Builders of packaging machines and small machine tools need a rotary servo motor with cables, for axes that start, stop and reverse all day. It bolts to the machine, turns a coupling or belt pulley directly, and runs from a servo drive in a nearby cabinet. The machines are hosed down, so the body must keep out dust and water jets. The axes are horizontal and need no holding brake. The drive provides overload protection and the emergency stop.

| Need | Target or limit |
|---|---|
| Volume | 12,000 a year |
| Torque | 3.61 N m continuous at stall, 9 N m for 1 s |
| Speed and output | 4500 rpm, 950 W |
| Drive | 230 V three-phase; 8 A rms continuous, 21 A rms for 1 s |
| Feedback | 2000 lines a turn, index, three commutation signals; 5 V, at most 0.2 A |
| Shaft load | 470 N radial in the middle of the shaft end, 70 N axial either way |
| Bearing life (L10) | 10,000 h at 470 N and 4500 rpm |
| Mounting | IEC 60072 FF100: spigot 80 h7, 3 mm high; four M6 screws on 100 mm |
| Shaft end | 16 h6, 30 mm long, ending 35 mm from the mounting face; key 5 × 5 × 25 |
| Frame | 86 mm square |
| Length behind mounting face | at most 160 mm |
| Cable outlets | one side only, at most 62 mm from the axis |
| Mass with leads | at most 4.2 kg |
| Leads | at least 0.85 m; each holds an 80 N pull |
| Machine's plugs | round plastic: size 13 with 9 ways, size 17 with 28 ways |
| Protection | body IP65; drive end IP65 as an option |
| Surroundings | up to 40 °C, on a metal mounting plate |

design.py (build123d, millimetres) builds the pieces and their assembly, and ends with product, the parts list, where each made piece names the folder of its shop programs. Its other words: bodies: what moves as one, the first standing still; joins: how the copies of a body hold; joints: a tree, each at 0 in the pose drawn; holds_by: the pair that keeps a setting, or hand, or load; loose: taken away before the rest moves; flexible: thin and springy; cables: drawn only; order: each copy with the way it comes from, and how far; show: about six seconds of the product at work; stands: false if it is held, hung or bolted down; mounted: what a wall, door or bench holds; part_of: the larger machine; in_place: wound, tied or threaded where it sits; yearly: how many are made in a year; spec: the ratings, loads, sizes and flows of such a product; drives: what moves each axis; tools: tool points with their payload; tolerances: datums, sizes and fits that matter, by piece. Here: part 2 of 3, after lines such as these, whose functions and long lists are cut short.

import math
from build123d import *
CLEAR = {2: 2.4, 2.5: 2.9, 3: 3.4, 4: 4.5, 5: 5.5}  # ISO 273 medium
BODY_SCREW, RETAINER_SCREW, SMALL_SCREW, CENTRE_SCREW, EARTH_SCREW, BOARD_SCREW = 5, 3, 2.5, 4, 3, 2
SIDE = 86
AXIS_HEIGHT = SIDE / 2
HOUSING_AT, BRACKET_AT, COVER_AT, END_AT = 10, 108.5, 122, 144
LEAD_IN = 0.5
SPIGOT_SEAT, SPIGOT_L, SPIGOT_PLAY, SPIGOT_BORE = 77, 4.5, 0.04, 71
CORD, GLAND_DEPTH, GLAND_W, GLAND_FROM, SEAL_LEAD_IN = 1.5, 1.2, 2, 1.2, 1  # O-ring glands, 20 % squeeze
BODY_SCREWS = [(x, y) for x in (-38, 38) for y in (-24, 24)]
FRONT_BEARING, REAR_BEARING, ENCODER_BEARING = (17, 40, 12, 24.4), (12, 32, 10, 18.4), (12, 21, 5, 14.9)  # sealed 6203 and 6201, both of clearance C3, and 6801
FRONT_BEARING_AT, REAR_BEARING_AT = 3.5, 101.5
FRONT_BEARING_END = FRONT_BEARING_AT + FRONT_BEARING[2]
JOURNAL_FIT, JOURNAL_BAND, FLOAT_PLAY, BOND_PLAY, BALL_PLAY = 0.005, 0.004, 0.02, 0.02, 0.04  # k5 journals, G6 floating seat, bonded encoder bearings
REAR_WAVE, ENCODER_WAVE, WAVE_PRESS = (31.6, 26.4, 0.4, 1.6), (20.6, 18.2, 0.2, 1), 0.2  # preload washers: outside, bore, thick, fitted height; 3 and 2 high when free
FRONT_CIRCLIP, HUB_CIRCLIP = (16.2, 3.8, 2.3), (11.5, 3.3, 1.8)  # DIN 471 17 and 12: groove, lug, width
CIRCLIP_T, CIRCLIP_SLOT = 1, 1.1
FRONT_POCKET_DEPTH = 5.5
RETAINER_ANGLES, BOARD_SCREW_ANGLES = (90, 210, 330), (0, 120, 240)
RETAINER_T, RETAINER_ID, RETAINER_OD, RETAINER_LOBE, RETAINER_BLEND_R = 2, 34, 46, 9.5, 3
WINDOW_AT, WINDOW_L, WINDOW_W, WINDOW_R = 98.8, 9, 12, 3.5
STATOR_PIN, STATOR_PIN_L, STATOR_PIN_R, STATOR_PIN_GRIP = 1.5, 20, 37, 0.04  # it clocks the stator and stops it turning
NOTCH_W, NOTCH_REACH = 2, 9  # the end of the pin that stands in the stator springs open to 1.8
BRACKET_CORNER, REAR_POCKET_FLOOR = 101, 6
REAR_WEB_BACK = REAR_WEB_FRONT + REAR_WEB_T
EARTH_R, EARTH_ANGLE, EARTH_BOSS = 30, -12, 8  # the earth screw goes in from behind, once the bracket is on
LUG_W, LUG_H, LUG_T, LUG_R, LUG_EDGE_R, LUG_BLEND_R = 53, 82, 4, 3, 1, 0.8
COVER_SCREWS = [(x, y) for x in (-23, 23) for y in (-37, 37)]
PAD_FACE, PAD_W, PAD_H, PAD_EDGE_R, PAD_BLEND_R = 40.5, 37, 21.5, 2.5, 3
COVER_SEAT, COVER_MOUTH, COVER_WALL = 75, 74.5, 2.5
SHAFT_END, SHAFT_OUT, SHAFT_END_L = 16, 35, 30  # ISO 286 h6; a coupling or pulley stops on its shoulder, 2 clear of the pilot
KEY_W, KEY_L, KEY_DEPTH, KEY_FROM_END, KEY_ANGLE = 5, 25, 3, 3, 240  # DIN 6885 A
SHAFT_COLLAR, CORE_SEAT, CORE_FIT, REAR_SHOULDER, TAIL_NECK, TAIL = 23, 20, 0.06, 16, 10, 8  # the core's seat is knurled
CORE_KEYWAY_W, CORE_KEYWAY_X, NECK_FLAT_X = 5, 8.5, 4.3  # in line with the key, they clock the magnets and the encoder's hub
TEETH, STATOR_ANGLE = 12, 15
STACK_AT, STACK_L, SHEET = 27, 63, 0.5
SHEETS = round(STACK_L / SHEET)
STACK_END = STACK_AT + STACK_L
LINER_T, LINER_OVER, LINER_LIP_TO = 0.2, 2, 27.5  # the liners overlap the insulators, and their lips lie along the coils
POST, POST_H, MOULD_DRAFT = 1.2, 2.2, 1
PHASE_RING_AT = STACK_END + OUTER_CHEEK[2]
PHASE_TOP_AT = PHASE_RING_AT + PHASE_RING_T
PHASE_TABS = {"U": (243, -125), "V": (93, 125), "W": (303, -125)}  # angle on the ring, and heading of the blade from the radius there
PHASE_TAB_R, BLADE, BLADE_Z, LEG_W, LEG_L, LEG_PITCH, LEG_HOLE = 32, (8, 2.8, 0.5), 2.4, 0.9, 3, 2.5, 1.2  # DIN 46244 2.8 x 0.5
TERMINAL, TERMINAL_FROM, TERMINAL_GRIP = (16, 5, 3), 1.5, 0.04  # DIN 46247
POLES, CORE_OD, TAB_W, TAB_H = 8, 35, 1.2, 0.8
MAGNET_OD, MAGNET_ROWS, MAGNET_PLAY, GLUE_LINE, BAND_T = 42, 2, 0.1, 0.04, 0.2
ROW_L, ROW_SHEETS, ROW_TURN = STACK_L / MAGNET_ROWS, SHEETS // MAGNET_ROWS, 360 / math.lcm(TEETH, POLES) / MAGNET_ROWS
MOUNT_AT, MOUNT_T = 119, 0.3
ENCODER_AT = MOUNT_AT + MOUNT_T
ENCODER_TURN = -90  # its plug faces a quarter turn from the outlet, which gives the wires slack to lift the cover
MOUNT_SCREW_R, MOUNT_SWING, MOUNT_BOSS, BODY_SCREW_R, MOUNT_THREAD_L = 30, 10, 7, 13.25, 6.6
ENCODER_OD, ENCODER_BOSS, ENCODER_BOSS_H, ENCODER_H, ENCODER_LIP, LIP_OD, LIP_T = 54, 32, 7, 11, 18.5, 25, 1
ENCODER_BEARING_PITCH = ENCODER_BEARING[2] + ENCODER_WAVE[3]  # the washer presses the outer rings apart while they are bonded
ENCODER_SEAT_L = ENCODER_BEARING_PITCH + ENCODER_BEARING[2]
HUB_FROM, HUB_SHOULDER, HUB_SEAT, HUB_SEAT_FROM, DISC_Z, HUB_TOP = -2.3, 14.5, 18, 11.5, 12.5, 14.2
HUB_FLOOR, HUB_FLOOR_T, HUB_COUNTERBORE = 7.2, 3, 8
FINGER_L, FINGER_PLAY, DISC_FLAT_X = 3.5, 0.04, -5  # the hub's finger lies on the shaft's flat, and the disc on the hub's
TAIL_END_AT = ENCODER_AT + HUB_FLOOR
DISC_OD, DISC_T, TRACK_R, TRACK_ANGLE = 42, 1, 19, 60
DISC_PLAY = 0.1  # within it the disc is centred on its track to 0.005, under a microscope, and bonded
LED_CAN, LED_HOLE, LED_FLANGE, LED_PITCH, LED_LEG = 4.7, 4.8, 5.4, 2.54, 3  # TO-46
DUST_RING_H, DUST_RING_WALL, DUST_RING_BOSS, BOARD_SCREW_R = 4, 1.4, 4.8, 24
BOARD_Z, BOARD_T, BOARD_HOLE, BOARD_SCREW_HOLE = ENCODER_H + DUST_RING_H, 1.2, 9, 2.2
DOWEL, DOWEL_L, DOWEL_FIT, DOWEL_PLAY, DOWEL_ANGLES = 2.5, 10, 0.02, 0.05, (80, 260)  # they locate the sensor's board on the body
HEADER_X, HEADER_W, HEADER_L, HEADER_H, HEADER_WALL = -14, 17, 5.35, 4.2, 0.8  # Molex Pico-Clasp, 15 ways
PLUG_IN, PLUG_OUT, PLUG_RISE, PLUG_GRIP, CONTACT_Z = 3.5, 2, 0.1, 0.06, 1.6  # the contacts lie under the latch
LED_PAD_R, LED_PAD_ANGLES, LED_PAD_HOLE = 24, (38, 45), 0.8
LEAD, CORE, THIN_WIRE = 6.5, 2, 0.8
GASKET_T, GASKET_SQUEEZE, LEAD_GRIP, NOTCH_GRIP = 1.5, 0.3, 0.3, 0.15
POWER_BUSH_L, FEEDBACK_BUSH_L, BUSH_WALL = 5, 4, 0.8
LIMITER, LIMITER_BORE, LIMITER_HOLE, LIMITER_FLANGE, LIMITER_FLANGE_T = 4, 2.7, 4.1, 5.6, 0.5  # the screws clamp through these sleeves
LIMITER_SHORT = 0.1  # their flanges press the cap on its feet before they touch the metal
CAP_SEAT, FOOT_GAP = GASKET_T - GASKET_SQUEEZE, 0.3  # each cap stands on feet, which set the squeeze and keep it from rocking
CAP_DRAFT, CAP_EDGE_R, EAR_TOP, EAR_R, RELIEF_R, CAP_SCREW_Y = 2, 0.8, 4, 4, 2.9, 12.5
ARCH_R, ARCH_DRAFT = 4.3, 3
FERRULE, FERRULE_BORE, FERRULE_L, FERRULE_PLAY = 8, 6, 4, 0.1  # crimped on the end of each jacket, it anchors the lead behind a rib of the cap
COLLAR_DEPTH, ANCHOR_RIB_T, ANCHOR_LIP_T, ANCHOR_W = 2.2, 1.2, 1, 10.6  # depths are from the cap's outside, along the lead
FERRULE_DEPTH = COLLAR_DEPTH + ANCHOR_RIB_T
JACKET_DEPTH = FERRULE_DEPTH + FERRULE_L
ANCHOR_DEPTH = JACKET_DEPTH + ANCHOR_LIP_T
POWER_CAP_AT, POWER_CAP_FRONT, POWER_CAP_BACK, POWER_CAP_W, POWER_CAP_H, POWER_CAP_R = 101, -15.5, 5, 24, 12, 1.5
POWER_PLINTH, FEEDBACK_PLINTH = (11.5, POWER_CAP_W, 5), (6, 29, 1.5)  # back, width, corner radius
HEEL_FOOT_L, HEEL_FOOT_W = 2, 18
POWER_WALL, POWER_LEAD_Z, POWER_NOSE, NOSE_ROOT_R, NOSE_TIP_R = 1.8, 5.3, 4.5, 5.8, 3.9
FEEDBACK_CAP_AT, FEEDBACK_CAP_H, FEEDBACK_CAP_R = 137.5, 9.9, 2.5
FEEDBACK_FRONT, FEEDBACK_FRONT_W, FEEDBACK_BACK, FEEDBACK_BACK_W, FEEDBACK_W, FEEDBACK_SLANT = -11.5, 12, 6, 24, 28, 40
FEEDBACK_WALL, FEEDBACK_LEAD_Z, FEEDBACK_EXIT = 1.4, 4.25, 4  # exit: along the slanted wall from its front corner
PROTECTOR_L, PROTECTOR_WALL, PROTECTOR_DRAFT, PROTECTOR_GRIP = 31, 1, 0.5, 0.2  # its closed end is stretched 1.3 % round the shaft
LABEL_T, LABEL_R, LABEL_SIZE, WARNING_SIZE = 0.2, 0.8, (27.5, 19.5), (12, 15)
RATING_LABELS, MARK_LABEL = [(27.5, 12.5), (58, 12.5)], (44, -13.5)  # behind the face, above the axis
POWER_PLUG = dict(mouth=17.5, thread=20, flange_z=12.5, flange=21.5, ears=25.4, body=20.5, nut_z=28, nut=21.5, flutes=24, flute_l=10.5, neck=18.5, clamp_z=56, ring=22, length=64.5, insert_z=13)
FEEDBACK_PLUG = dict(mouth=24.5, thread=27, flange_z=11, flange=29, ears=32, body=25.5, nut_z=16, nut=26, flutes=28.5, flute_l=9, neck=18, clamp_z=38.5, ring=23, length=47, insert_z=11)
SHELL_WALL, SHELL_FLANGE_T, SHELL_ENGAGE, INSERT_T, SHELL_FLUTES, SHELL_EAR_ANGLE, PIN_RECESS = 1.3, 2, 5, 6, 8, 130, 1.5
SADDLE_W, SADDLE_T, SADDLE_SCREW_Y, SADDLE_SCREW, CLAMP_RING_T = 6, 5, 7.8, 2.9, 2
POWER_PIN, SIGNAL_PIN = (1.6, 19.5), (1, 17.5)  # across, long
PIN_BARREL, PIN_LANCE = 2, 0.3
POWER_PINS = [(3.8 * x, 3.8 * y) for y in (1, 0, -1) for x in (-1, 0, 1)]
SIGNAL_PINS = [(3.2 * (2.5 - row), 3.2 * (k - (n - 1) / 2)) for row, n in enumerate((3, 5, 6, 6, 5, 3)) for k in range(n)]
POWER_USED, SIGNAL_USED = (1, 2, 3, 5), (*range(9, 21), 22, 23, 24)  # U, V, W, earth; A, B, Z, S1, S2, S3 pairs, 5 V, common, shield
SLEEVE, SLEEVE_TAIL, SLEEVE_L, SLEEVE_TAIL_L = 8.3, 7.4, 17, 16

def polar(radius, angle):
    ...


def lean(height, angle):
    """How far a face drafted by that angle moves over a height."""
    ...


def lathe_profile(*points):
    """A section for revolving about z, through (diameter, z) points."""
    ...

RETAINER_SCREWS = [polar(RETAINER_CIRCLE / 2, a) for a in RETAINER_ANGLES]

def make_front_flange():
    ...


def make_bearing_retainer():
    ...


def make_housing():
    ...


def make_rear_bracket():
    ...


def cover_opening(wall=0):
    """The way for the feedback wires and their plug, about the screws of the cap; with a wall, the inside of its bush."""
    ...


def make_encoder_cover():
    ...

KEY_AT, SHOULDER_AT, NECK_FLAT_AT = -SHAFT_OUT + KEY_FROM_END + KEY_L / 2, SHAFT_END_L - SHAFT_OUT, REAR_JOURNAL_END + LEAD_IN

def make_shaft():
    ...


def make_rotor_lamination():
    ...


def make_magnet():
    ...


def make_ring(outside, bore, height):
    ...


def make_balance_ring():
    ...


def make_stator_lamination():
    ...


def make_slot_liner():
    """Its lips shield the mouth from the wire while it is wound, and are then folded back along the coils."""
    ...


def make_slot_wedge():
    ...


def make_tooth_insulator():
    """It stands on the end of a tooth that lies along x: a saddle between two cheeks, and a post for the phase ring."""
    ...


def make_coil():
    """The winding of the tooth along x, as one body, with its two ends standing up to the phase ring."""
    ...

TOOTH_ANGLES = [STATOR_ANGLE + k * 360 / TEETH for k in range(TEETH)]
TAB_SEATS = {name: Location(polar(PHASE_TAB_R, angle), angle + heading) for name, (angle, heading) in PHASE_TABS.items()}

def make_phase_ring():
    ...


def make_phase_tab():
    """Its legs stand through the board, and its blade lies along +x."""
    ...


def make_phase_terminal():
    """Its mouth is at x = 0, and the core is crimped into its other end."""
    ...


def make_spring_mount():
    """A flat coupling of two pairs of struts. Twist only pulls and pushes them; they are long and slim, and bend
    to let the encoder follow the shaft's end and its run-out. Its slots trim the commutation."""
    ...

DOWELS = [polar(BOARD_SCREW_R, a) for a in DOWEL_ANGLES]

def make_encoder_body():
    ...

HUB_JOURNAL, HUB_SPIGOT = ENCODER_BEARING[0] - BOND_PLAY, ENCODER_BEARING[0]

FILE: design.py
def make_encoder_hub():
    head_seat, tip = HUB_FLOOR + HUB_FLOOR_T, HUB_FROM - FINGER_L
    with BuildPart() as hub:
        revolve(lathe_profile((TAIL + LEAD_IN, tip), (HUB_JOURNAL - LEAD_IN, tip), (HUB_JOURNAL, tip + LEAD_IN), (HUB_JOURNAL, -CIRCLIP_SLOT),
                              (HUB_CIRCLIP[0], -CIRCLIP_SLOT), (HUB_CIRCLIP[0], 0), (HUB_JOURNAL, 0), (HUB_JOURNAL, ENCODER_SEAT_L), (HUB_SHOULDER, ENCODER_SEAT_L),
                              (HUB_SHOULDER, HUB_SEAT_FROM), (HUB_SEAT, HUB_SEAT_FROM), (HUB_SEAT, DISC_Z), (HUB_SPIGOT, DISC_Z), (HUB_SPIGOT, HUB_TOP - LEAD_IN),
                              (HUB_SPIGOT - LEAD_IN, HUB_TOP), (HUB_COUNTERBORE, HUB_TOP), (HUB_COUNTERBORE, head_seat), (CLEAR[CENTRE_SCREW], head_seat),
                              (CLEAR[CENTRE_SCREW], HUB_FLOOR), (TAIL, HUB_FLOOR), (TAIL, HUB_FROM + LEAD_IN), (TAIL + LEAD_IN, HUB_FROM)), Axis.Z)
        for x, z, height in ((NECK_FLAT_X + FINGER_PLAY, tip, FINGER_L), (DISC_FLAT_X, DISC_Z, HUB_TOP - DISC_Z)):  # finger, and the disc's flat
            with Locations((x, 0, z)):
                Box(HUB_SEAT, HUB_SEAT, height, align=(Align.MAX, Align.CENTER, Align.MIN), mode=Mode.SUBTRACT)
    return hub.part


def make_code_disc():
    """Its tracks are printed in line with the flat in its bore."""
    with BuildPart() as disc:
        with BuildSketch():
            Circle(DISC_OD / 2)
            Circle((HUB_SPIGOT + DISC_PLAY) / 2, mode=Mode.SUBTRACT)
            with Locations((DISC_FLAT_X - DISC_PLAY / 2, 0)):
                Rectangle(HUB_SPIGOT / 2, HUB_SPIGOT, align=(Align.MAX, Align.CENTER))
        extrude(amount=DISC_T)
    return disc.part


def make_light_source():
    """It shines along +z; its flange lies under z = 0."""
    can = ENCODER_H - ENCODER_BOSS_H
    with BuildPart() as led:
        revolve(lathe_profile((0, -0.4), (LED_FLANGE, -0.4), (LED_FLANGE, 0), (LED_CAN, 0), (LED_CAN, can - 0.5), (3.6, can), (2, can + 0.6), (0, can + 0.8)), Axis.Z)
        with BuildSketch():
            with GridLocations(0, LED_PITCH, 1, 2):
                Circle(0.25)
        extrude(amount=-LED_LEG)
    return led.part


def make_dust_ring():
    with BuildPart() as ring:
        taper = 2 * lean(DUST_RING_H, MOULD_DRAFT)
        bore = ENCODER_OD - 2 * DUST_RING_WALL
        revolve(lathe_profile((bore, 0), (ENCODER_OD, 0), (ENCODER_OD - taper, DUST_RING_H), (bore + taper, DUST_RING_H)), Axis.Z)
        with BuildSketch():
            with PolarLocations(BOARD_SCREW_R, 3):
                Circle(DUST_RING_BOSS / 2)
        extrude(amount=DUST_RING_H, taper=MOULD_DRAFT)
        with PolarLocations(BOARD_SCREW_R, 3):
            Hole(BOARD_SCREW_HOLE / 2)
    return ring.part


def make_encoder_board():
    with BuildPart() as board:
        add(make_ring(ENCODER_OD, BOARD_HOLE, BOARD_T))
        with PolarLocations(BOARD_SCREW_R, 3):
            Hole(BOARD_SCREW_HOLE / 2)
        with Locations([polar(LED_PAD_R, a) for a in LED_PAD_ANGLES]):
            Hole(LED_PAD_HOLE / 2)
        with Locations(DOWELS):
            Hole((DOWEL + DOWEL_PLAY) / 2)
    return board.part


def make_header():
    """Its mouth faces -x."""
    with BuildPart() as header:
        Box(HEADER_L, HEADER_W, HEADER_H, align=(Align.CENTER, Align.CENTER, Align.MIN))
        with Locations((-HEADER_L / 2, 0, HEADER_H / 2)):
            Box(PLUG_IN, HEADER_W - 2 * HEADER_WALL, HEADER_H - 2 * HEADER_WALL, align=(Align.MIN, Align.CENTER, Align.CENTER), mode=Mode.SUBTRACT)
    return header.part


def make_header_plug():
    with BuildPart() as plug:
        with Locations((-HEADER_L / 2, 0, HEADER_H / 2)):
            Box(PLUG_IN, HEADER_W - 2 * HEADER_WALL + PLUG_GRIP, HEADER_H - 2 * HEADER_WALL, align=(Align.MIN, Align.CENTER, Align.CENTER))
        with Locations((-HEADER_L / 2, 0, PLUG_RISE)):
            Box(PLUG_OUT, HEADER_W - HEADER_WALL, HEADER_H - HEADER_WALL, align=(Align.MAX, Align.CENTER, Align.MIN))
    return plug.part


# ---------------------------------------------------------------- outlets

CAP_SCREWS = [(0, -CAP_SCREW_Y), (0, CAP_SCREW_Y)]
POWER_EXIT = Plane((POWER_CAP_FRONT, 0, 0), (0, -1, 0), (-1, 0, 0))  # z points along the lead, y away from the motor
SLANT_WAY = Vector(*polar(1, 90 - FEEDBACK_SLANT))
FEEDBACK_EXIT_PLANE = Plane(Vector(FEEDBACK_FRONT, FEEDBACK_FRONT_W / 2) + SLANT_WAY * FEEDBACK_EXIT, -SLANT_WAY, (*polar(1, 180 - FEEDBACK_SLANT), 0))


def power_outline():
    with BuildSketch() as outline:
        with Locations(((POWER_CAP_FRONT + POWER_CAP_BACK) / 2, 0)):
            RectangleRounded(POWER_CAP_BACK - POWER_CAP_FRONT, POWER_CAP_W, POWER_CAP_R)
    return outline.sketch


def cap_plinth(back, width, radius):
    """The low step on which a cap's screws bear, with its heel behind them."""
    with BuildSketch() as plinth:
        Rectangle(back, width, align=(Align.MIN, Align.CENTER))
        fillet(plinth.vertices().group_by(Axis.X)[-1], radius)
        SlotCenterToCenter(2 * CAP_SCREW_Y, 2 * EAR_R, rotation=90)
    return plinth.sketch


def feedback_outline():
    shoulder = FEEDBACK_FRONT + lean((FEEDBACK_W - FEEDBACK_FRONT_W) / 2, FEEDBACK_SLANT)
    half = [(FEEDBACK_BACK, FEEDBACK_BACK_W / 2), (shoulder, FEEDBACK_W / 2), (FEEDBACK_FRONT, FEEDBACK_FRONT_W / 2)]
    with BuildSketch() as outline:
        Polygon(*half, *[(x, -y) for x, y in reversed(half)], align=None)
        fillet(outline.vertices(), FEEDBACK_CAP_R)
    return outline.sketch


def cap_outside(outline, height, plinth):
    """A cap before it is hollowed: its body, and the reliefs in which its screws' heads lie."""
    step = cap_plinth(*plinth)
    with BuildPart() as outside:
        extrude(Pos(0, 0, CAP_SEAT) * outline, amount=height - CAP_SEAT, taper=CAP_DRAFT)
        fillet(outside.edges().group_by(Axis.Z)[-1], CAP_EDGE_R)
        extrude(Pos(0, 0, CAP_SEAT) * step, amount=EAR_TOP - CAP_SEAT, taper=CAP_DRAFT)
        with BuildSketch(Plane.XY.offset(EAR_TOP)):
            with Locations([(x, y + math.copysign(RELIEF_R, y)) for x, y in CAP_SCREWS]):
                SlotCenterToCenter(2 * RELIEF_R, 2 * RELIEF_R, rotation=90)
        extrude(amount=height - EAR_TOP, taper=-CAP_DRAFT, mode=Mode.SUBTRACT)
    return outside.part


def cap_feet(plinth, heel=None):
    """They reach past the gasket to the metal: one outside each screw, and on a long cap one under its heel."""
    step = cap_plinth(*plinth)
    with BuildPart() as feet:
        with BuildSketch(Plane.XY.offset(CAP_SEAT)):
            add(step)
            Rectangle(SIDE, 2 * CAP_SCREW_Y, mode=Mode.SUBTRACT)
            if heel:
                with Locations((heel + FOOT_GAP, 0)):
                    RectangleRounded(HEEL_FOOT_L, HEEL_FOOT_W, CAP_EDGE_R, align=(Align.MIN, Align.CENTER))
        extrude(amount=-CAP_SEAT, taper=CAP_DRAFT)
    return feet.part


def along_lead(outlet):
    """In a cap's plan, with x from its outside inward along the lead."""
    return Plane(outlet.origin, -outlet.z_dir, (0, 0, 1)).location


def cap_room(outline, wall, outlet):
    """The plan of a cap's hollow, which keeps clear of its screws and of the block that anchors its lead."""
    with BuildSketch() as room:
        add(outline)
        offset(amount=-wall - CAP_EDGE_R, kind=Kind.INTERSECTION)
        with Locations(CAP_SCREWS):
            Circle(RELIEF_R + wall + CAP_EDGE_R, mode=Mode.SUBTRACT)
        with Locations(along_lead(outlet)):
            Rectangle(ANCHOR_DEPTH + CAP_EDGE_R, ANCHOR_W + 2 * CAP_EDGE_R, align=(Align.MIN, Align.CENTER), mode=Mode.SUBTRACT)
        offset(amount=CAP_EDGE_R)
    return room.sketch


def arch_section(radius, centre):
    touch = polar(radius, ARCH_DRAFT)
    foot = touch[0] + lean(centre + touch[1], ARCH_DRAFT)
    with BuildSketch() as section:
        with BuildLine():
            Polyline((-touch[0], centre + touch[1]), (-foot, 0), (foot, 0), (touch[0], centre + touch[1]))
            ThreePointArc((touch[0], centre + touch[1]), (0, centre + radius), (-touch[0], centre + touch[1]))
        make_face()
    return section.sketch


def arch(outlet, radius, centre, inward, outward):
    """The round-topped block that holds a lead, or a notch for it."""
    section = arch_section(radius, centre)
    with BuildPart() as block:
        with BuildSketch(outlet.offset(-inward)):
            add(section)
        extrude(amount=inward + outward)
    return block.part


def hollow_cap(outline, height, wall, plinth, outlet, centre, heel=None):
    """Its notches drop over the grommet's collar, the jacket and the ferrule. The rib between the collar and the ferrule takes the pull on the lead."""
    outside, feet, room = cap_outside(outline, height, plinth), cap_feet(plinth, heel), cap_room(outline, wall, outlet)
    notches = [arch(outlet, ARCH_R - NOTCH_GRIP, centre, COLLAR_DEPTH, LEAD_IN), arch(outlet, LEAD / 2, centre, ANCHOR_DEPTH + LEAD_IN, 0),
               arch(outlet, (FERRULE + FERRULE_PLAY) / 2, centre, JACKET_DEPTH + FERRULE_PLAY, -FERRULE_DEPTH)]
    with BuildPart() as cap:
        add([outside, feet])
        extrude(Pos(0, 0, CAP_SEAT) * room, amount=height - wall - CAP_SEAT, taper=CAP_DRAFT, mode=Mode.SUBTRACT)
        for notch in notches:
            add(notch, mode=Mode.SUBTRACT)
        with Locations(CAP_SCREWS):
            Hole(LIMITER_HOLE / 2)
    return cap.part


def make_power_cap():
    return hollow_cap(power_outline(), POWER_CAP_H, POWER_WALL, POWER_PLINTH, POWER_EXIT, POWER_LEAD_Z, heel=POWER_CAP_BACK)


def make_feedback_cap():
    return hollow_cap(feedback_outline(), FEEDBACK_CAP_H, FEEDBACK_WALL, FEEDBACK_PLINTH, FEEDBACK_EXIT_PLANE, FEEDBACK_LEAD_Z)


def lead_bore(outlet, centre, outward):
    with BuildPart() as bore:
        with BuildSketch(outlet.offset(-COLLAR_DEPTH)):
            with Locations((0, centre)):
                Circle((LEAD - LEAD_GRIP) / 2)
        extrude(amount=COLLAR_DEPTH + outward)
    return bore.part


def gasket(outline):
    """Under a cap's rim, clear of its feet and sleeves."""
    with BuildSketch() as plan:
        add(outline)
        with GridLocations(0, 2 * (CAP_SCREW_Y + EAR_R - FOOT_GAP), 1, 2), Locations((-EAR_R - FOOT_GAP, 0)):
            Rectangle(SIDE, 2 * EAR_R, align=(Align.MIN, Align.CENTER), mode=Mode.SUBTRACT)
        with Locations(CAP_SCREWS):
            Circle(LIMITER_HOLE / 2, mode=Mode.SUBTRACT)
    return plan.sketch


def make_power_grommet():
    """The cap's gasket, with the tapered nose that seals the lead, and a bush that lines the housing's window."""
    plan, collar, bore = gasket(power_outline()), arch(POWER_EXIT, ARCH_R, POWER_LEAD_Z, COLLAR_DEPTH, 0), lead_bore(POWER_EXIT, POWER_LEAD_Z, POWER_NOSE)
    nose = [POWER_EXIT.offset(z) * arch_section(radius, POWER_LEAD_Z) for z, radius in ((0, NOSE_ROOT_R), (POWER_NOSE, NOSE_TIP_R))]
    with BuildPart() as grommet:
        extrude(plan, amount=GASKET_T)
        add(collar)
        loft(nose, ruled=True)
        add(bore, mode=Mode.SUBTRACT)
        with BuildSketch() as window:
            with Locations((WINDOW_AT - POWER_CAP_AT, 0)):
                RectangleRounded(WINDOW_L, WINDOW_W, WINDOW_R)
        extrude(amount=-POWER_BUSH_L)
        with BuildSketch(Plane.XY.offset(GASKET_T)):
            offset(window.sketch, amount=-BUSH_WALL)
        extrude(amount=-GASKET_T - POWER_BUSH_L, mode=Mode.SUBTRACT)
    return grommet.part


def make_feedback_grommet():
    """The cap's gasket, with the collar that seals the lead, and a bush that lines the cover's opening."""
    plan, bush, passage = gasket(feedback_outline()), cover_opening(), cover_opening(BUSH_WALL)
    collar, bore = arch(FEEDBACK_EXIT_PLANE, ARCH_R, FEEDBACK_LEAD_Z, COLLAR_DEPTH, LEAD_IN), lead_bore(FEEDBACK_EXIT_PLANE, FEEDBACK_LEAD_Z, LEAD_IN)
    with BuildPart() as grommet:
        with BuildSketch():
            add(plan)
            with Locations(along_lead(FEEDBACK_EXIT_PLANE) * Pos(COLLAR_DEPTH, 0)):
                Rectangle(JACKET_DEPTH - COLLAR_DEPTH, LEAD, align=(Align.MIN, Align.CENTER), mode=Mode.SUBTRACT)  # room for the ferrule
        extrude(amount=GASKET_T)
        extrude(bush, amount=-FEEDBACK_BUSH_L)
        extrude(passage, amount=FEEDBACK_BUSH_L, both=True, mode=Mode.SUBTRACT)
        add(collar)
        add(bore, mode=Mode.SUBTRACT)
    return grommet.part


def protector_form(grow, z):
    """The shaft end with its key, grown all round, from z up to the protector's mouth."""
    spread = lean(PROTECTOR_L - z, PROTECTOR_DRAFT)
    with BuildPart() as form:
        with BuildSketch(Plane.XY.offset(PROTECTOR_L)) as mouth:
            Circle((SHAFT_END - PROTECTOR_GRIP) / 2 + grow + spread)
            Rectangle(SHAFT_END / 2 - KEY_DEPTH + KEY_W + LEAD_IN / 2 + grow + spread, KEY_W + LEAD_IN + 2 * (grow + spread), align=(Align.MIN, Align.CENTER))
            fillet([v for v in mouth.vertices() if abs(v.Y) > 1], LEAD_IN + grow / 2)
        extrude(amount=z - PROTECTOR_L, taper=PROTECTOR_DRAFT)
    return form.part


def make_shaft_protector():
    with BuildPart() as protector:
        add(protector_form(PROTECTOR_WALL, 0))
        fillet(protector.edges().group_by(Axis.Z)[0], LEAD_IN)
        add(protector_form(0, PROTECTOR_WALL), mode=Mode.SUBTRACT)
    return protector.part


def make_label(size=LABEL_SIZE):
    with BuildPart() as label:
        with BuildSketch():
            RectangleRounded(*size, LABEL_R)
        extrude(amount=LABEL_T)
    return label.part


def make_warning_label():
    return make_label(WARNING_SIZE)


# ---------------------------------------------------------------- bought parts


def make_receptacle(size, pins, pin):
    """The connector's shell: coupling thread, flange, keyways, and the insert that holds the pins."""
    bore, end = size["mouth"] - 2 * SHELL_WALL, size["nut_z"] + SHELL_ENGAGE
    flange_end, tail = size["flange_z"] + SHELL_FLANGE_T, size["nut"] - 2 * SHELL_WALL
    with BuildPart() as shell:
        revolve(lathe_profile((bore, 0), (size["mouth"], 0), (size["mouth"] + 1, size["flange_z"]), (size["flange"], size["flange_z"]), (size["flange"], flange_end),
                              (size["body"], flange_end), (size["body"], size["nut_z"]), (tail, size["nut_z"]), (tail, end), (tail - 2 * SHELL_WALL, end),
                              (tail - 2 * SHELL_WALL, size["insert_z"] + INSERT_T), (0, size["insert_z"] + INSERT_T), (0, size["insert_z"]), (bore, size["insert_z"])), Axis.Z)
        for z, start in ((0, 70), (4, 130), (8, 190)):  # turns of the quick coupling thread
            crest = lathe_profile((bore + 1, z), (size["thread"], z), (size["thread"], z + 1.4), (bore + 1, z + 2.6))
            revolve(Rot(0, 0, start) * crest, Axis.Z, 310)
        with BuildSketch(Plane.XY.offset(size["flange_z"])):
            Circle(size["ears"] / 2)
            Rectangle(size["ears"], size["ears"] / 3, rotation=SHELL_EAR_ANGLE, mode=Mode.INTERSECT)
            Circle(size["mouth"] / 2, mode=Mode.SUBTRACT)
        extrude(amount=SHELL_FLANGE_T)
        with BuildSketch():
            with Locations([Location(polar(bore / 2, a), a) for a in (0, 80, 140, 220, 290)]):
                Rectangle(1, 2)
        extrude(amount=size["insert_z"], mode=Mode.SUBTRACT)  # keyways
        with Locations(pins):
            Hole(pin[0] / 2)
    return shell.part


def clamp_plane(size):
    """Through the lead's axis in the middle of the clamp; z points to the screws' heads."""
    return Plane((0, 0, size["clamp_z"] + SADDLE_W / 2 + 0.25), (0, 0, 1), (0, 1, 0))


def make_backshell(size):
    """Fluted nut, cone, and the cradle and end ring of the cable clamp."""
    nut_end, tail = size["nut_z"] + size["flute_l"], size["nut"] - 2 * SHELL_WALL
    with BuildPart() as shell:
        revolve(lathe_profile((tail, size["nut_z"]), (size["nut"], size["nut_z"]), (size["nut"], nut_end), (size["neck"], size["clamp_z"]), (LEAD + 3, size["clamp_z"]),
                              (LEAD + 3, size["clamp_z"] - SHELL_WALL), (size["neck"] - 2 * SHELL_WALL, size["clamp_z"] - SHELL_WALL), (tail, nut_end)), Axis.Z)
        with BuildSketch(Plane.XY.offset(size["nut_z"])):
            with PolarLocations(size["nut"] / 2, SHELL_FLUTES, 180 / SHELL_FLUTES):
                RectangleRounded(size["flutes"] - size["nut"], size["nut"] / 5, 0.8)
            Circle(tail / 2, mode=Mode.SUBTRACT)
        extrude(amount=size["flute_l"])
        with BuildSketch(Plane.XY.offset(size["clamp_z"])):
            Circle(size["ring"] / 2)
            split(bisect_by=Plane.XZ, keep=Keep.TOP)
            Circle(LEAD / 2, mode=Mode.SUBTRACT)
        extrude(amount=size["length"] - size["clamp_z"])
        with BuildSketch(Plane.XY.offset(size["length"] - CLAMP_RING_T)):
            Circle(size["ring"] / 2)
            Circle(size["ring"] / 2 - CLAMP_RING_T, mode=Mode.SUBTRACT)
        extrude(amount=CLAMP_RING_T)
        with Locations(clamp_plane(size)), GridLocations(0, 2 * SADDLE_SCREW_Y, 1, 2):
            Hole(0.4 * SADDLE_SCREW, depth=size["ring"] / 2)
    return shell.part


def make_clamp_saddle():
    with BuildPart() as saddle:
        with BuildSketch():
            SlotCenterToCenter(2 * SADDLE_SCREW_Y, SADDLE_W, rotation=90)
        extrude(amount=SADDLE_T)
        Cylinder(LEAD / 2, SADDLE_W, rotation=(0, 90, 0), mode=Mode.SUBTRACT)
        with GridLocations(0, 2 * SADDLE_SCREW_Y, 1, 2):
            Hole(SADDLE_SCREW / 2 + 0.1)
    return saddle.part


def make_pin(across, length):
    """Its crimp barrel stops on the back of the insert, and its lances spring out in front of it."""
    back = length - PIN_BARREL
    front, lances = back - INSERT_T, across + 2 * PIN_LANCE
    with BuildPart() as pin:
        revolve(lathe_profile((0, 0), (across, 0), (across, front - PIN_BARREL), (lances, front), (across, front), (across, back), (lances, back), (lances, length), (0, length)), Axis.Z)
        fillet(pin.edges().sort_by(Axis.Z)[0], 0.4 * across)
    return pin.part


def make_sleeve():
    with BuildPart() as sleeve:
        end = SLEEVE_L + SLEEVE_TAIL_L
        revolve(lathe_profile((LEAD, 0), (SLEEVE, 0), (SLEEVE, SLEEVE_L - 1), (SLEEVE_TAIL, SLEEVE_L + 1), (SLEEVE_TAIL, end), (LEAD, end)), Axis.Z)
    return sleeve.part


def ball_track(bearing):
    """The radius on which the balls run, and their own."""
    bore, outside = bearing[:2]
    return (bore + outside) / 4, 0.15 * (outside - bore)


def make_inner_ring(bearing):
    bore, _, width, race = bearing
    track, ball = ball_track(bearing)
    with BuildPart() as ring:
        add(make_ring(race, bore, width))
        chamfer(ring.edges().filter_by(GeomType.CIRCLE).group_by(SortBy.RADIUS)[0], 0.3)
        with Locations((0, 0, width / 2)):
            Torus(track, ball + BALL_PLAY, mode=Mode.SUBTRACT)
    return ring.part


def make_outer_ring(bearing):
    """With its row of balls, as one ring, and the seals that close them in."""
    _, outside, width, race = bearing
    track, ball = ball_track(bearing)
    land, lip, seal = 4 * track - race, race + 0.2, width / 8
    with BuildPart() as ring:
        revolve(lathe_profile((lip, 0.3), (land, 0.3), (land, 0), (outside - 0.6, 0), (outside, 0.3), (outside, width - 0.3), (outside - 0.6, width), (land, width), (land, width - 0.3),
                              (lip, width - 0.3), (lip, width - seal), (land, width - seal), (land, seal), (lip, seal)), Axis.Z)
        with Locations((0, 0, width / 2)):
            Torus(track, ball)
    return ring.part


def make_wave_washer(outside, bore, thick, height):
    wave = (height + WAVE_PRESS - thick) / 2
    rims = [Edge.make_spline([(*polar(d / 2, a), wave + polar(wave, 3 * a)[0]) for a in range(0, 360, 10)], periodic=True) for d in (bore, outside)]
    with BuildPart() as washer:
        extrude(Face.make_surface_from_curves(*rims), amount=thick, dir=(0, 0, 1))
    return washer.part


def make_cap_sleeve():
    top = EAR_TOP + LIMITER_FLANGE_T
    with BuildPart() as sleeve:
        revolve(lathe_profile((LIMITER_BORE, LIMITER_SHORT), (LIMITER, LIMITER_SHORT), (LIMITER, EAR_TOP), (LIMITER_FLANGE, EAR_TOP), (LIMITER_FLANGE, top), (LIMITER_BORE, top)), Axis.Z)
    return sleeve.part


def make_dowel():
    with BuildPart() as dowel:
        Cylinder(DOWEL / 2, DOWEL_L, align=(Align.CENTER, Align.CENTER, Align.MIN))
        chamfer(dowel.edges().filter_by(GeomType.CIRCLE), DOWEL / 10)
    return dowel.part


def make_circlip(groove, lug, width):
    gap, lug_w, eye, inner = 3.3, 3.4, 1.7, groove / 2
    across = (gap + lug_w) / 2
    with BuildPart() as ring:
        with BuildSketch():
            with Locations((0, 0.2 * width)):
                Circle(inner + 0.8 * width)
            with Locations((-across, -0.6 * inner), (across, -0.6 * inner)):
                Rectangle(lug_w, inner + lug, align=(Align.CENTER, Align.MAX))
            Circle(inner + lug, mode=Mode.INTERSECT)
            Circle(inner, mode=Mode.SUBTRACT)
            Rectangle(gap, inner + 2 * lug, align=(Align.CENTER, Align.MAX), mode=Mode.SUBTRACT)
            with Locations([(way * across, -math.sqrt((inner + lug - eye) ** 2 - across**2)) for way in (-1, 1)]):
                Circle(eye / 2, mode=Mode.SUBTRACT)
        extrude(amount=CIRCLIP_T)
    return ring.part


def make_key():
    with BuildPart() as key:
        with BuildSketch():
            SlotOverall(KEY_L, KEY_W)
        extrude(amount=KEY_W)
        chamfer(key.edges().group_by(Axis.Z)[0] + key.edges().group_by(Axis.Z)[-1], 0.3)
    return key.part


def make_o_ring(seat):
    """As it lies stretched in its gland."""
    with BuildPart() as ring:
        Torus(seat / 2 - GLAND_DEPTH + CORD / 2, CORD / 2)
    return ring.part


def make_spring_pin():
    with BuildPart() as pin:
        add(make_ring(STATOR_PIN + STATOR_PIN_GRIP, 0.6 * STATOR_PIN, STATOR_PIN_L))
        chamfer(pin.edges().filter_by(GeomType.CIRCLE).group_by(SortBy.RADIUS)[-1], 0.15)
        Box(STATOR_PIN, 0.1 * STATOR_PIN, STATOR_PIN_L, align=(Align.MIN, Align.CENTER, Align.MIN), mode=Mode.SUBTRACT)
    return pin.part


LUG_RING_T, LUG_BARREL, LUG_REACH = 0.75, 3.3, 9
EARTH_WASHER = (7, 3.2, 0.5)  # DIN 137, pressed flat


def make_earth_lug():
    with BuildPart() as lug:
        with BuildSketch():
            Circle(2.85)
            Rectangle(4.8, 2.8, align=(Align.MIN, Align.CENTER))
            Circle(1.6, mode=Mode.SUBTRACT)
        extrude(amount=LUG_RING_T)
        with BuildSketch(Plane.YZ.offset(LUG_REACH)):
            with Locations((0, LUG_BARREL / 2)):
                Circle(LUG_BARREL / 2)
                Circle(CORE / 2, mode=Mode.SUBTRACT)
        extrude(amount=-4.8)
    return lug.part


def make_cap_screw(thread, length):
    head, key = {4: (7, 3), 5: (8.5, 4)}[thread]  # ISO 4762
    tip = 0.12 * thread
    with BuildPart() as screw:
        revolve(lathe_profile((0, -length), (thread - 2 * tip, -length), (thread, tip - length), (thread, 0), (head, 0), (head, 0.9 * thread), (0.9 * head, thread), (0, thread)), Axis.Z)
        with BuildSketch(Plane.XY.offset(thread)):
            RegularPolygon(key / 2, 6, major_radius=False)
        extrude(amount=-0.55 * thread, mode=Mode.SUBTRACT)
    return screw.part


def make_button_screw(thread, length):
    head, crown, high, key = {3: (5.7, 2.6, 1.65, 2)}[thread]  # ISO 7380
    tip = 0.12 * thread
    with BuildPart() as screw:
        with BuildSketch(Plane.XZ):
            with BuildLine():
                Polyline((crown / 2, high), (0, high), (0, -length), (thread / 2 - tip, -length), (thread / 2, tip - length), (thread / 2, 0), (head / 2, 0), (head / 2, 0.25))
                RadiusArc((head / 2, 0.25), (crown / 2, high), -0.6 * head)
            make_face()
        revolve(axis=Axis.Z)
        with BuildSketch(Plane.XY.offset(high)):
            RegularPolygon(key / 2, 6, major_radius=False)
        extrude(amount=-0.65 * high, mode=Mode.SUBTRACT)
    return screw.part


def make_pan_screw(thread, length):
    head, high = {2: (4, 1.6), 2.5: (5, 2.1), 2.9: (5.5, 2.4), 3: (5.6, 2.4)}[thread]  # ISO 7045, ISO 7049
    tip = 0.12 * thread
    with BuildPart() as screw:
        revolve(lathe_profile((0, -length), (thread - 2 * tip, -length), (thread, tip - length), (thread, 0), (head, 0), (head, high), (0, high)), Axis.Z)
        fillet(screw.edges().sort_by(Axis.Z)[-1], 0.55 * high)
        with BuildSketch(Plane.XY.offset(high)):
            Rectangle(0.55 * head, 0.14 * head)
            Rectangle(0.14 * head, 0.55 * head)
        extrude(amount=-0.55 * high, mode=Mode.SUBTRACT)
    return screw.part


# ---------------------------------------------------------------- places

MOTOR = Plane((0, 0, AXIS_HEIGHT), (0, 1, 0), (1, 0, 0)).location
FLIP = Rot(180, 0, 0)


def at(behind, angle=0, x=0, y=0):
    """On the motor's axis, so far behind the mounting face, turned about it, then moved off it."""
    return MOTOR * Pos(0, 0, behind) * Rot(0, 0, angle) * Pos(x, y, 0)


def on_side(behind, out, up=0):
    """On the outlets' side of the motor, with z pointing away from it."""
    return Plane((behind, -out, AXIS_HEIGHT + up), (1, 0, 0), (0, -1, 0)).location


def lying(point, heading, rise):
    """With z along a heading on the floor, and y upward."""
    along = Vector(*polar(polar(1, rise)[0], heading), polar(1, rise)[1])
    return Plane(point, (*polar(1, heading + 90), 0), along).location


POWER_CAP, FEEDBACK_CAP = on_side(POWER_CAP_AT, SIDE / 2), on_side(FEEDBACK_CAP_AT, PAD_FACE)
POWER_END = lying((134.5, -104, 11.9), 166, 0)
FEEDBACK_END = lying((89.2, -146.6, 16), 148, -4)
POWER_SHELL, FEEDBACK_SHELL = POWER_END, FEEDBACK_END * Rot(0, 0, 85)
SLEEVE_PLACE = lying((36, -78, 14), -17, -3)
EARTH_LUG = at(BRACKET_AT + REAR_WEB_BACK, EARTH_ANGLE, EARTH_R) * Rot(0, 0, 90 - EARTH_ANGLE)
KEY_PLACE = at(KEY_AT, KEY_ANGLE) * Plane((SHAFT_END / 2 - KEY_DEPTH, 0, 0), (0, 0, 1), (1, 0, 0)).location
LIGHT = at(ENCODER_AT + ENCODER_BOSS_H, ENCODER_TURN + TRACK_ANGLE, TRACK_R)
BOARD_TOP_AT = ENCODER_AT + BOARD_Z + BOARD_T
HEADER = at(BOARD_TOP_AT, ENCODER_TURN, HEADER_X)
SHEET_PLACES = [at(STACK_AT + k * SHEET, KEY_ANGLE) if k < ROW_SHEETS else at(STACK_AT + (k + 1) * SHEET, KEY_ANGLE) * FLIP for k in range(SHEETS)]
MAGNET_PLACES = [at(STACK_AT + row * ROW_L + MAGNET_PLAY, KEY_ANGLE + (0.5 - row) * ROW_TURN + k * 360 / POLES) for row in range(MAGNET_ROWS) for k in range(POLES)]
TAB_PLACES = {name: at(PHASE_TOP_AT) * seat for name, seat in TAB_SEATS.items()}
TERMINAL_PLACES = {name: place * Pos(TERMINAL_FROM, 0, BLADE_Z) for name, place in TAB_PLACES.items()}
POWER_OUTLET = POWER_CAP * POWER_EXIT.location * Pos(0, POWER_LEAD_Z, 0)
FEEDBACK_OUTLET = FEEDBACK_CAP * FEEDBACK_EXIT_PLANE.location * Pos(0, FEEDBACK_LEAD_Z, 0)
GLAND_MIDDLE = GLAND_FROM + GLAND_W / 2
CLAMPS = [place * clamp_plane(size).location for place, size in ((POWER_SHELL, POWER_PLUG), (FEEDBACK_SHELL, FEEDBACK_PLUG))]

if __name__ == "__main__":
    stator_sheet, rotor_sheet, magnet, liner, insulator, coil = make_stator_lamination(), make_rotor_lamination(), make_magnet(), make_slot_liner(), make_tooth_insulator(), make_coil()
    balance_ring, label, saddle, frame_seal = make_balance_ring(), make_label(), make_clamp_saddle(), make_o_ring(SPIGOT_SEAT)
    small_inner, small_outer = make_inner_ring(ENCODER_BEARING), make_outer_ring(ENCODER_BEARING)
    body_screw, retainer_screw = make_cap_screw(BODY_SCREW, 16), make_button_screw(RETAINER_SCREW, 8)
    cover_screw, mount_screw, board_screw, clamp_screw = make_pan_screw(SMALL_SCREW, 10), make_pan_screw(SMALL_SCREW, 6), make_pan_screw(BOARD_SCREW, 8), make_pan_screw(SADDLE_SCREW, 9.5)

    cap_screw, limiter = make_pan_screw(SMALL_SCREW, 8), make_cap_sleeve()
    wedge, tab, terminal, dowel, ferrule = make_slot_wedge(), make_phase_tab(), make_phase_terminal(), make_dowel(), make_ring(FERRULE, FERRULE_BORE, FERRULE_L)
    power_pin, signal_pin = make_pin(*POWER_PIN), make_pin(*SIGNAL_PIN)
    assembly = Compound(children=[
        at(HOUSING_AT) * make_housing(),  # Housing-1
        at(0) * make_front_flange(),  # Front flange-1
        at(BRACKET_AT) * make_rear_bracket(),  # Rear bracket-1
        at(COVER_AT) * make_encoder_cover(),  # Encoder cover-1
        *[at(z) * frame_seal for z in (HOUSING_AT + GLAND_MIDDLE, BRACKET_AT - GLAND_MIDDLE)],  # Frame O-ring
        at(COVER_AT + GLAND_MIDDLE) * make_o_ring(COVER_SEAT),  # Cover O-ring-1
        *[at(FRONT_POCKET_DEPTH, 0, *p) * FLIP * body_screw for p in BODY_SCREWS],  # Body screw
        *[at(BRACKET_AT + REAR_POCKET_FLOOR, 0, *p) * body_screw for p in BODY_SCREWS],  # Body screw
        *[at(COVER_AT + LUG_T, 0, *p) * cover_screw for p in COVER_SCREWS],  # Cover screw
        at(STACK_AT + NOTCH_REACH - STATOR_PIN_L, STATOR_ANGLE, STATOR_PIN_R) * make_spring_pin(),  # Stator pin-1
        *[at(STACK_AT + k * SHEET, STATOR_ANGLE) * stator_sheet for k in range(SHEETS)],  # Stator lamination
        *[at(STACK_AT - LINER_OVER, a + 180 / TEETH) * liner for a in TOOTH_ANGLES],  # Slot liner
        *[at(STACK_AT, a) * FLIP * insulator for a in TOOTH_ANGLES],  # Tooth insulator
        *[at(STACK_END, a) * insulator for a in TOOTH_ANGLES],  # Tooth insulator
        *[at(STACK_AT, a) * coil for a in TOOTH_ANGLES],  # Coil
        *[at(STACK_AT - LINER_OVER, a + 180 / TEETH) * wedge for a in TOOTH_ANGLES],  # Slot wedge
        at(PHASE_RING_AT) * make_phase_ring(),  # Phase ring-1
        *[place * tab for place in TAB_PLACES.values()],  # Phase tab
        *[place * terminal for place in TERMINAL_PLACES.values()],  # Phase terminal
        at(0, KEY_ANGLE) * make_shaft(),  # Shaft-1
        KEY_PLACE * make_key(),  # Key-1
        at(-SHAFT_OUT - PROTECTOR_WALL, KEY_ANGLE) * make_shaft_protector(),  # Shaft protector-1
        *[place * balance_ring for place in (at(STACK_AT) * FLIP, at(STACK_END))],  # Balance ring
        *[place * rotor_sheet for place in SHEET_PLACES],  # Rotor lamination
        *[place * magnet for place in MAGNET_PLACES],  # Magnet
        at(STACK_AT) * make_ring(MAGNET_OD + 2 * BAND_T, MAGNET_OD, STACK_L),  # Magnet band-1
        at(FRONT_BEARING_AT) * make_inner_ring(FRONT_BEARING),  # Front bearing inner ring-1
        at(FRONT_BEARING_AT) * make_outer_ring(FRONT_BEARING),  # Front bearing outer ring-1
        at(FRONT_BEARING_AT - CIRCLIP_T) * make_circlip(*FRONT_CIRCLIP),  # Shaft circlip-1
        at(FRONT_BEARING_END) * make_bearing_retainer(),  # Bearing retainer-1
        *[at(FRONT_BEARING_END + RETAINER_T, 0, *p) * retainer_screw for p in RETAINER_SCREWS],  # Retainer screw
        at(REAR_BEARING_AT) * make_inner_ring(REAR_BEARING),  # Rear bearing inner ring-1
        at(REAR_BEARING_AT) * make_outer_ring(REAR_BEARING),  # Rear bearing outer ring-1
        at(REAR_BEARING_AT + REAR_BEARING[2]) * make_wave_washer(*REAR_WAVE),  # Wave washer-1
        EARTH_LUG * make_earth_lug(),  # Earth lug-1
        EARTH_LUG * Pos(0, 0, LUG_RING_T) * make_ring(*EARTH_WASHER),  # Earth washer-1
        EARTH_LUG * Pos(0, 0, LUG_RING_T + EARTH_WASHER[2]) * make_pan_screw(EARTH_SCREW, 6),  # Earth screw-1
        at(MOUNT_AT) * make_spring_mount(),  # Spring mount-1
        *[at(MOUNT_AT, a, BODY_SCREW_R) * FLIP * mount_screw for a in (0, 180)],  # Mount screw
        *[at(ENCODER_AT, a, MOUNT_SCREW_R) * mount_screw for a in (90, 270)],  # Mount screw
        at(ENCODER_AT, ENCODER_TURN) * make_encoder_body(),  # Encoder body-1
        *[at(ENCODER_AT + k * ENCODER_BEARING_PITCH) * small_inner for k in range(2)],  # Encoder bearing inner ring
        *[at(ENCODER_AT + k * ENCODER_BEARING_PITCH) * small_outer for k in range(2)],  # Encoder bearing outer ring
        at(ENCODER_AT + ENCODER_BEARING[2]) * make_wave_washer(*ENCODER_WAVE),  # Encoder wave washer-1
        *[at(ENCODER_AT + ENCODER_BOSS_H, ENCODER_TURN, *p) * dowel for p in DOWELS],  # Board dowel
        at(ENCODER_AT, KEY_ANGLE) * make_encoder_hub(),  # Encoder hub-1
        at(ENCODER_AT - CIRCLIP_T) * make_circlip(*HUB_CIRCLIP),  # Hub circlip-1
        at(ENCODER_AT + DISC_Z, KEY_ANGLE) * make_code_disc(),  # Code disc-1
        at(TAIL_END_AT + HUB_FLOOR_T) * make_cap_screw(CENTRE_SCREW, 12),  # Centre screw-1
        LIGHT * make_light_source(),  # Light source-1
        at(ENCODER_AT + ENCODER_H, ENCODER_TURN) * make_dust_ring(),  # Dust ring-1
        at(ENCODER_AT + BOARD_Z, ENCODER_TURN) * make_encoder_board(),  # Encoder board-1
        *[at(BOARD_TOP_AT, ENCODER_TURN + a, BOARD_SCREW_R) * board_screw for a in BOARD_SCREW_ANGLES],  # Board screw
        HEADER * make_header(),  # Encoder header-1
        HEADER * make_header_plug(),  # Encoder plug-1
        POWER_CAP * make_power_grommet(),  # Power grommet-1
        POWER_CAP * make_power_cap(),  # Power cap-1
        FEEDBACK_CAP * make_feedback_grommet(),  # Feedback grommet-1
        FEEDBACK_CAP * make_feedback_cap(),  # Feedback cap-1
        *[cap * Pos(*p) * limiter for cap in (POWER_CAP, FEEDBACK_CAP) for p in CAP_SCREWS],  # Cap sleeve
        *[cap * Pos(*p, EAR_TOP + LIMITER_FLANGE_T) * cap_screw for cap in (POWER_CAP, FEEDBACK_CAP) for p in CAP_SCREWS],  # Cap screw
        *[outlet * Pos(0, 0, -JACKET_DEPTH) * ferrule for outlet in (POWER_OUTLET, FEEDBACK_OUTLET)],  # Lead ferrule
        *[on_side(behind, SIDE / 2, up) * label for behind, up in RATING_LABELS],  # Rating label
        on_side(MARK_LABEL[0], SIDE / 2, MARK_LABEL[1]) * label,  # Approval label-1
        at(END_AT) * make_warning_label(),  # Warning label-1
        POWER_END * make_receptacle(POWER_PLUG, POWER_PINS, POWER_PIN),  # Power receptacle-1
        POWER_SHELL * make_backshell(POWER_PLUG),  # Power backshell-1
        *[POWER_END * Pos(*POWER_PINS[k - 1], PIN_RECESS) * power_pin for k in POWER_USED],  # Power pin
        FEEDBACK_END * make_receptacle(FEEDBACK_PLUG, SIGNAL_PINS, SIGNAL_PIN),  # Feedback receptacle-1
        FEEDBACK_SHELL * make_backshell(FEEDBACK_PLUG),  # Feedback backshell-1
        *[FEEDBACK_END * Pos(*SIGNAL_PINS[k - 1], PIN_RECESS) * signal_pin for k in SIGNAL_USED],  # Signal pin
        *[place * saddle for place in CLAMPS],  # Clamp saddle
        *[place * Pos(0, way * SADDLE_SCREW_Y, SADDLE_T) * clamp_screw for place in CLAMPS for way in (-1, 1)],  # Clamp screw
        SLEEVE_PLACE * make_sleeve(),  # Lead sleeve-1
    ])

# ---------------------------------------------------------------- leads and wires


def spot(place, *point):
    return [round(v, 2) for v in (place * Pos(*point)).position]


def way(place, *direction):
    return [round(b - a, 3) for a, b in zip(place.position, (place * Pos(*direction)).position)]


def inside(radius, angle, behind):
    return spot(MOTOR, *polar(radius, angle), behind)


def bent(points, d):
    """Points along a wire of that thickness, which runs straight and bends round each corner."""
    path = FilletPolyline(*map(tuple, points), radius=WIRE_BEND * d).wire()
    steps = round(path.length / d)
    return [[round(v, 2) for v in path.position_at(k / steps)] for k in range(steps + 1)]


def cable(d, finish, points, start=None, end=None):
    through = [["frame", list(p)] for p in points]
    for stop, direction in ((through[0], start), (through[-1], end)):
        stop += [direction] if direction else []
    return {"d": d, "finish": finish, "through": through}


POWER_COIL = [(67, -50, 44.5), (51, -52, 48.5), (35, -54, 54), (19, -55, 58), (2, -56, 56.5), (-13, -57, 46.5), (-22, -60, 30.5), (-26, -72, 14), (-28, -89, 5.5), (-32, -112, 4), (-41, -132, 4),
              (-52, -147, 3.5), (-66, -156, 3.5), (-84, -158, 4), (-105, -154, 4), (-128, -141, 3.5), (-145, -119, 3.5), (-151, -96, 5), (-145, -75, 8), (-130, -59, 10.5), (-110, -49, 10.5),
              (-87, -45, 10.5), (-64, -49, 9.5), (-45, -64, 9), (-36, -84, 8.5), (-37, -105, 8.5), (-46, -124, 11), (-61, -140, 14), (-81, -150, 15.5), (-102, -158, 14), (-123, -157, 12),
              (-143, -147, 11), (-155, -130, 11.5), (-156, -107, 12), (-147, -84, 14), (-131, -66, 16.5), (-113, -53, 18.5), (-92, -46, 21), (-66, -45, 22), (-36, -55, 22.5), (-4, -67, 22), (19, -73, 16.5)]
FEEDBACK_COIL = [(121, -46.8, 58.5), (109, -48.6, 63.5), (87, -47, 66), (64, -47, 63), (41, -47, 57.5), (23, -47, 52), (7, -47.5, 42.5), (-5, -51, 27), (-12, -62, 13.5), (-16, -80, 5.5), (-17, -105, 3.5),
                 (-24, -129, 7.5), (-39, -146, 10.5), (-59, -155, 11), (-83, -154, 9.5), (-110, -142, 4), (-126, -127, 3.5), (-136, -107, 3.5), (-137, -81, 3.5), (-127, -59, 3.5), (-111, -44, 3.5),
                 (-91, -42, 3.5), (-66, -62, 6), (-46, -97, 13.5), (-43, -127, 18), (-52, -150, 21), (-67, -166, 21), (-88, -174, 19.5), (-112, -172, 18.5), (-133, -160, 18), (-146, -141, 18.5),
                 (-150, -118, 20.5), (-144, -95, 23.5), (-126, -77, 25), (-102, -67, 25), (-73, -64, 24), (-45, -69, 22.5), (-13, -83, 17), (15, -101, 12.5)]
REARWARD, FORWARD = [1, 0, 0], [-1, 0, 0]
WIRE_BEND = 3.25  # radius of bends, in thicknesses
CORE_COLOURS = {"U": "red plastic", "V": "white plastic", "W": "black plastic", "earth": "green plastic"}
SIGNAL_COLOURS = [f"{name} plastic" for pair in ("green", "blue", "yellow", "brown", "grey", "orange") for name in (pair, "white")] + ["red plastic", "black plastic", "tin"]
CORE_PLACES = {"earth": (-1, -1), "V": (-1, 1), "U": (1, 1), "W": (1, -1)}  # in the jacket
CORE_ROW, CORE_ROW_AT = {"earth": 3.2, "V": 1.1, "U": -1.1, "W": -3.2}, 101.3  # across the housing's window
CORE_OVER_AT = 105.7  # W and earth run on over the nearer terminals
CORE_RUNS = {"U": [spot(TERMINAL_PLACES["U"], TERMINAL[0] + 13.5, 0, CORE_ROW_AT - PHASE_TOP_AT - BLADE_Z)],
             "V": [spot(MOTOR, -29, CORE_ROW["V"], CORE_ROW_AT), spot(TERMINAL_PLACES["V"], TERMINAL[0] + 8, 0, 0)],
             "W": [spot(MOTOR, -33.5, CORE_ROW["W"], CORE_ROW_AT), inside(30.5, 205, CORE_OVER_AT), inside(28, 230, CORE_OVER_AT), spot(TERMINAL_PLACES["W"], TERMINAL[0] + 3.5, 0, 0)],
             "earth": [spot(MOTOR, -33.5, CORE_ROW["earth"], CORE_ROW_AT), *[inside(31, a, CORE_OVER_AT) for a in (155, 125, 95, 65, 35)], spot(EARTH_LUG, LUG_REACH + 3, 0, LUG_BARREL / 2)]}


def motor_core(name):
    """From the end of the jacket, through the housing's window, to its terminal or the earth lug."""
    x, y = CORE_PLACES[name]
    end = EARTH_LUG * Pos(LUG_REACH, 0, LUG_BARREL / 2) if name == "earth" else TERMINAL_PLACES[name] * Pos(TERMINAL[0], 0, 0)
    corners = [spot(POWER_OUTLET, x, y, -JACKET_DEPTH), spot(MOTOR, -SIDE / 2 - POWER_LEAD_Z - y, CORE_ROW[name], CORE_ROW_AT), *CORE_RUNS[name], spot(end, 0, 0, 0)]
    return cable(CORE, CORE_COLOURS[name], bent(corners, CORE))


def plug_core(place, size, d, finish, pin, start):
    """From the end of the jacket in a backshell to the tail of a pin."""
    return cable(d, finish, [spot(place, *start, size["clamp_z"] - 2), spot(place, *pin, size["insert_z"] + INSERT_T + PIN_BARREL)], way(place, 0, 0, -1), way(place, 0, 0, -1))


FEEDBACK_RUN = [(-40, 0, 137.4, 0), (-35.5, -0.3, 137.4, 10), (-29.6, 5.5, 137.2, 65), (-25.3, 16, 137.2, 60), (-17.5, 24.3, 137.4, 35)]  # x, y, z, heading


def feedback_wire(k):
    """From the end of the jacket, through the cover's bush and round the encoder, to way k + 1 of its plug."""
    left, up, pitch = 2 - k // 3, k % 3 - 1, THIN_WIRE + 0.05
    mouth, place = -HEADER_L / 2 - PLUG_OUT, 7 - k
    run = [spot(MOTOR * Pos(x, y, z) * Rot(0, 0, heading), 0, left * pitch, up * pitch) for x, y, z, heading in FEEDBACK_RUN]
    bow = 7 - k / 4
    ways = [spot(HEADER, x, y, CONTACT_Z) for x, y in ((mouth - 3 - bow, place - bow), (mouth - 3, place), (mouth, place))]
    return cable(THIN_WIRE, SIGNAL_COLOURS[k], [spot(FEEDBACK_OUTLET, -left * pitch, up * pitch, -JACKET_DEPTH), *run, *ways], way(FEEDBACK_OUTLET, 0, 0, -1), way(HEADER, 1, 0, 0))


def light_wire(side, pad, finish):
    """From a leg of the light source round the encoder's rim to the board."""
    leg, pad, rim, bow = LIGHT * Pos(0, side * LED_PITCH / 2, -LED_LEG), ENCODER_TURN + pad, ENCODER_OD / 2 + 2.5, 2.7
    low, high = ENCODER_AT + ENCODER_BOSS_H - LED_LEG - bow, BOARD_TOP_AT + bow
    corners = [spot(leg, 0, 0, 0), spot(leg, 0, 0, -bow), inside(rim, pad + 10, low), inside(rim, pad, high), inside(LED_PAD_R, pad, high), inside(LED_PAD_R, pad, BOARD_TOP_AT)]
    return cable(THIN_WIRE, finish, bent(corners, THIN_WIRE))


# ---------------------------------------------------------------- product


def copies(name, count, first=1):
    return [f"{name}-{k}" for k in range(first, first + count)]


def put(names, side, travel):
    return {"put": [names] if isinstance(names, str) else names, "from": side, "travel": travel}


def bearing(name, number):
    return {f"{name} {ring} ring": {"bought": f"BEARING {number}"} for ring in ("inner", "outer")}


STATOR_SHEETS, ROTOR_SHEETS = copies("Stator lamination", SHEETS), copies("Rotor lamination", SHEETS)
LINERS, COILS, INSULATORS, MAGNETS = copies("Slot liner", TEETH), copies("Coil", TEETH), copies("Tooth insulator", 2 * TEETH), copies("Magnet", POLES * MAGNET_ROWS)
WEDGES, TABS, TERMINALS = copies("Slot wedge", TEETH), copies("Phase tab", len(PHASE_TABS)), copies("Phase terminal", len(PHASE_TABS))
PACKS = {"front pack": ROTOR_SHEETS[:ROW_SHEETS], "rear pack": ROTOR_SHEETS[ROW_SHEETS:]}
OUTWARD, BLACK, BARE = [0, -1, 0], "black plastic", "aluminium"
POWER_UNIT, FEEDBACK_UNIT = "circular plastic connector CPC 13-9 with cable clamp, 600 V 13 A", "circular plastic connector CPC 17-28 with cable clamp"


def stacked(sheets):
    return [{"put": sheets[:1]}, *[put(sheet, REARWARD, 5) for sheet in sheets[1:]]]


def connector_steps(name, place, clamp, pins, first):
    behind, above = way(place, 0, 0, 1), way(clamp, 0, 0, 1)
    return [{"put": [f"{name} receptacle-1"]}, put(pins, behind, 35), put(f"{name} backshell-1", behind, 10), put(f"Clamp saddle-{first}", above, 15), put(copies("Clamp screw", 2, 2 * first - 1), above, 20)]


product = {
    "name": "Rotary servo motor with flying leads",
    "yearly": 12000,
    "part_of": "servo axis of a packaging machine or machine tool",
    "pieces": {
        "Housing": {"folder": "housing", "material": "aluminium 6063-T6", "finish": "black anodised"},
        "Front flange": {"folder": "front_flange", "material": "aluminium A380", "finish": BARE},
        "Rear bracket": {"folder": "rear_bracket", "material": "aluminium A380", "finish": BARE},
        "Encoder cover": {"folder": "encoder_cover", "material": "aluminium A380", "finish": BARE},
        "Bearing retainer": {"folder": "bearing_retainer", "material": "structural steel S355", "finish": "zinc steel"},
        "Shaft": {"folder": "shaft", "material": "steel C45", "finish": "bright steel"},
        "Stator lamination": {"folder": "stator_lamination", "material": "electrical steel M400-50A", "finish": "steel"},
        "Rotor lamination": {"folder": "rotor_lamination", "material": "electrical steel M400-50A", "finish": "steel"},
        "Balance ring": {"folder": "balance_ring", "material": "aluminium 6061-T6", "finish": BARE},
        "Tooth insulator": {"folder": "tooth_insulator", "material": "PBT-GF30 V0", "finish": "#e6dfc0 plastic"},
        "Phase ring": {"folder": "phase_ring", "material": "FR4", "finish": "green plastic"},
        "Spring mount": {"folder": "spring_mount", "material": "stainless spring steel 301", "finish": "stainless steel"},
        "Encoder body": {"folder": "encoder_body", "material": "aluminium 6061-T6", "finish": BARE},
        "Encoder hub": {"folder": "encoder_hub", "material": "stainless steel 303", "finish": "stainless steel"},
        "Dust ring": {"folder": "dust_ring", "material": "PBT-GF30", "finish": BLACK},
        "Encoder board": {"folder": "encoder_board", "material": "FR4", "finish": "green plastic"},
        "Power cap": {"folder": "power_cap", "material": "PBT-GF30 V0", "finish": BLACK},
        "Feedback cap": {"folder": "feedback_cap", "material": "PBT-GF30 V0", "finish": BLACK},
        "Power grommet": {"folder": "power_grommet", "material": "rubber NBR", "finish": "black rubber"},
        "Feedback grommet": {"folder": "feedback_grommet", "material": "rubber NBR", "finish": "black rubber"},
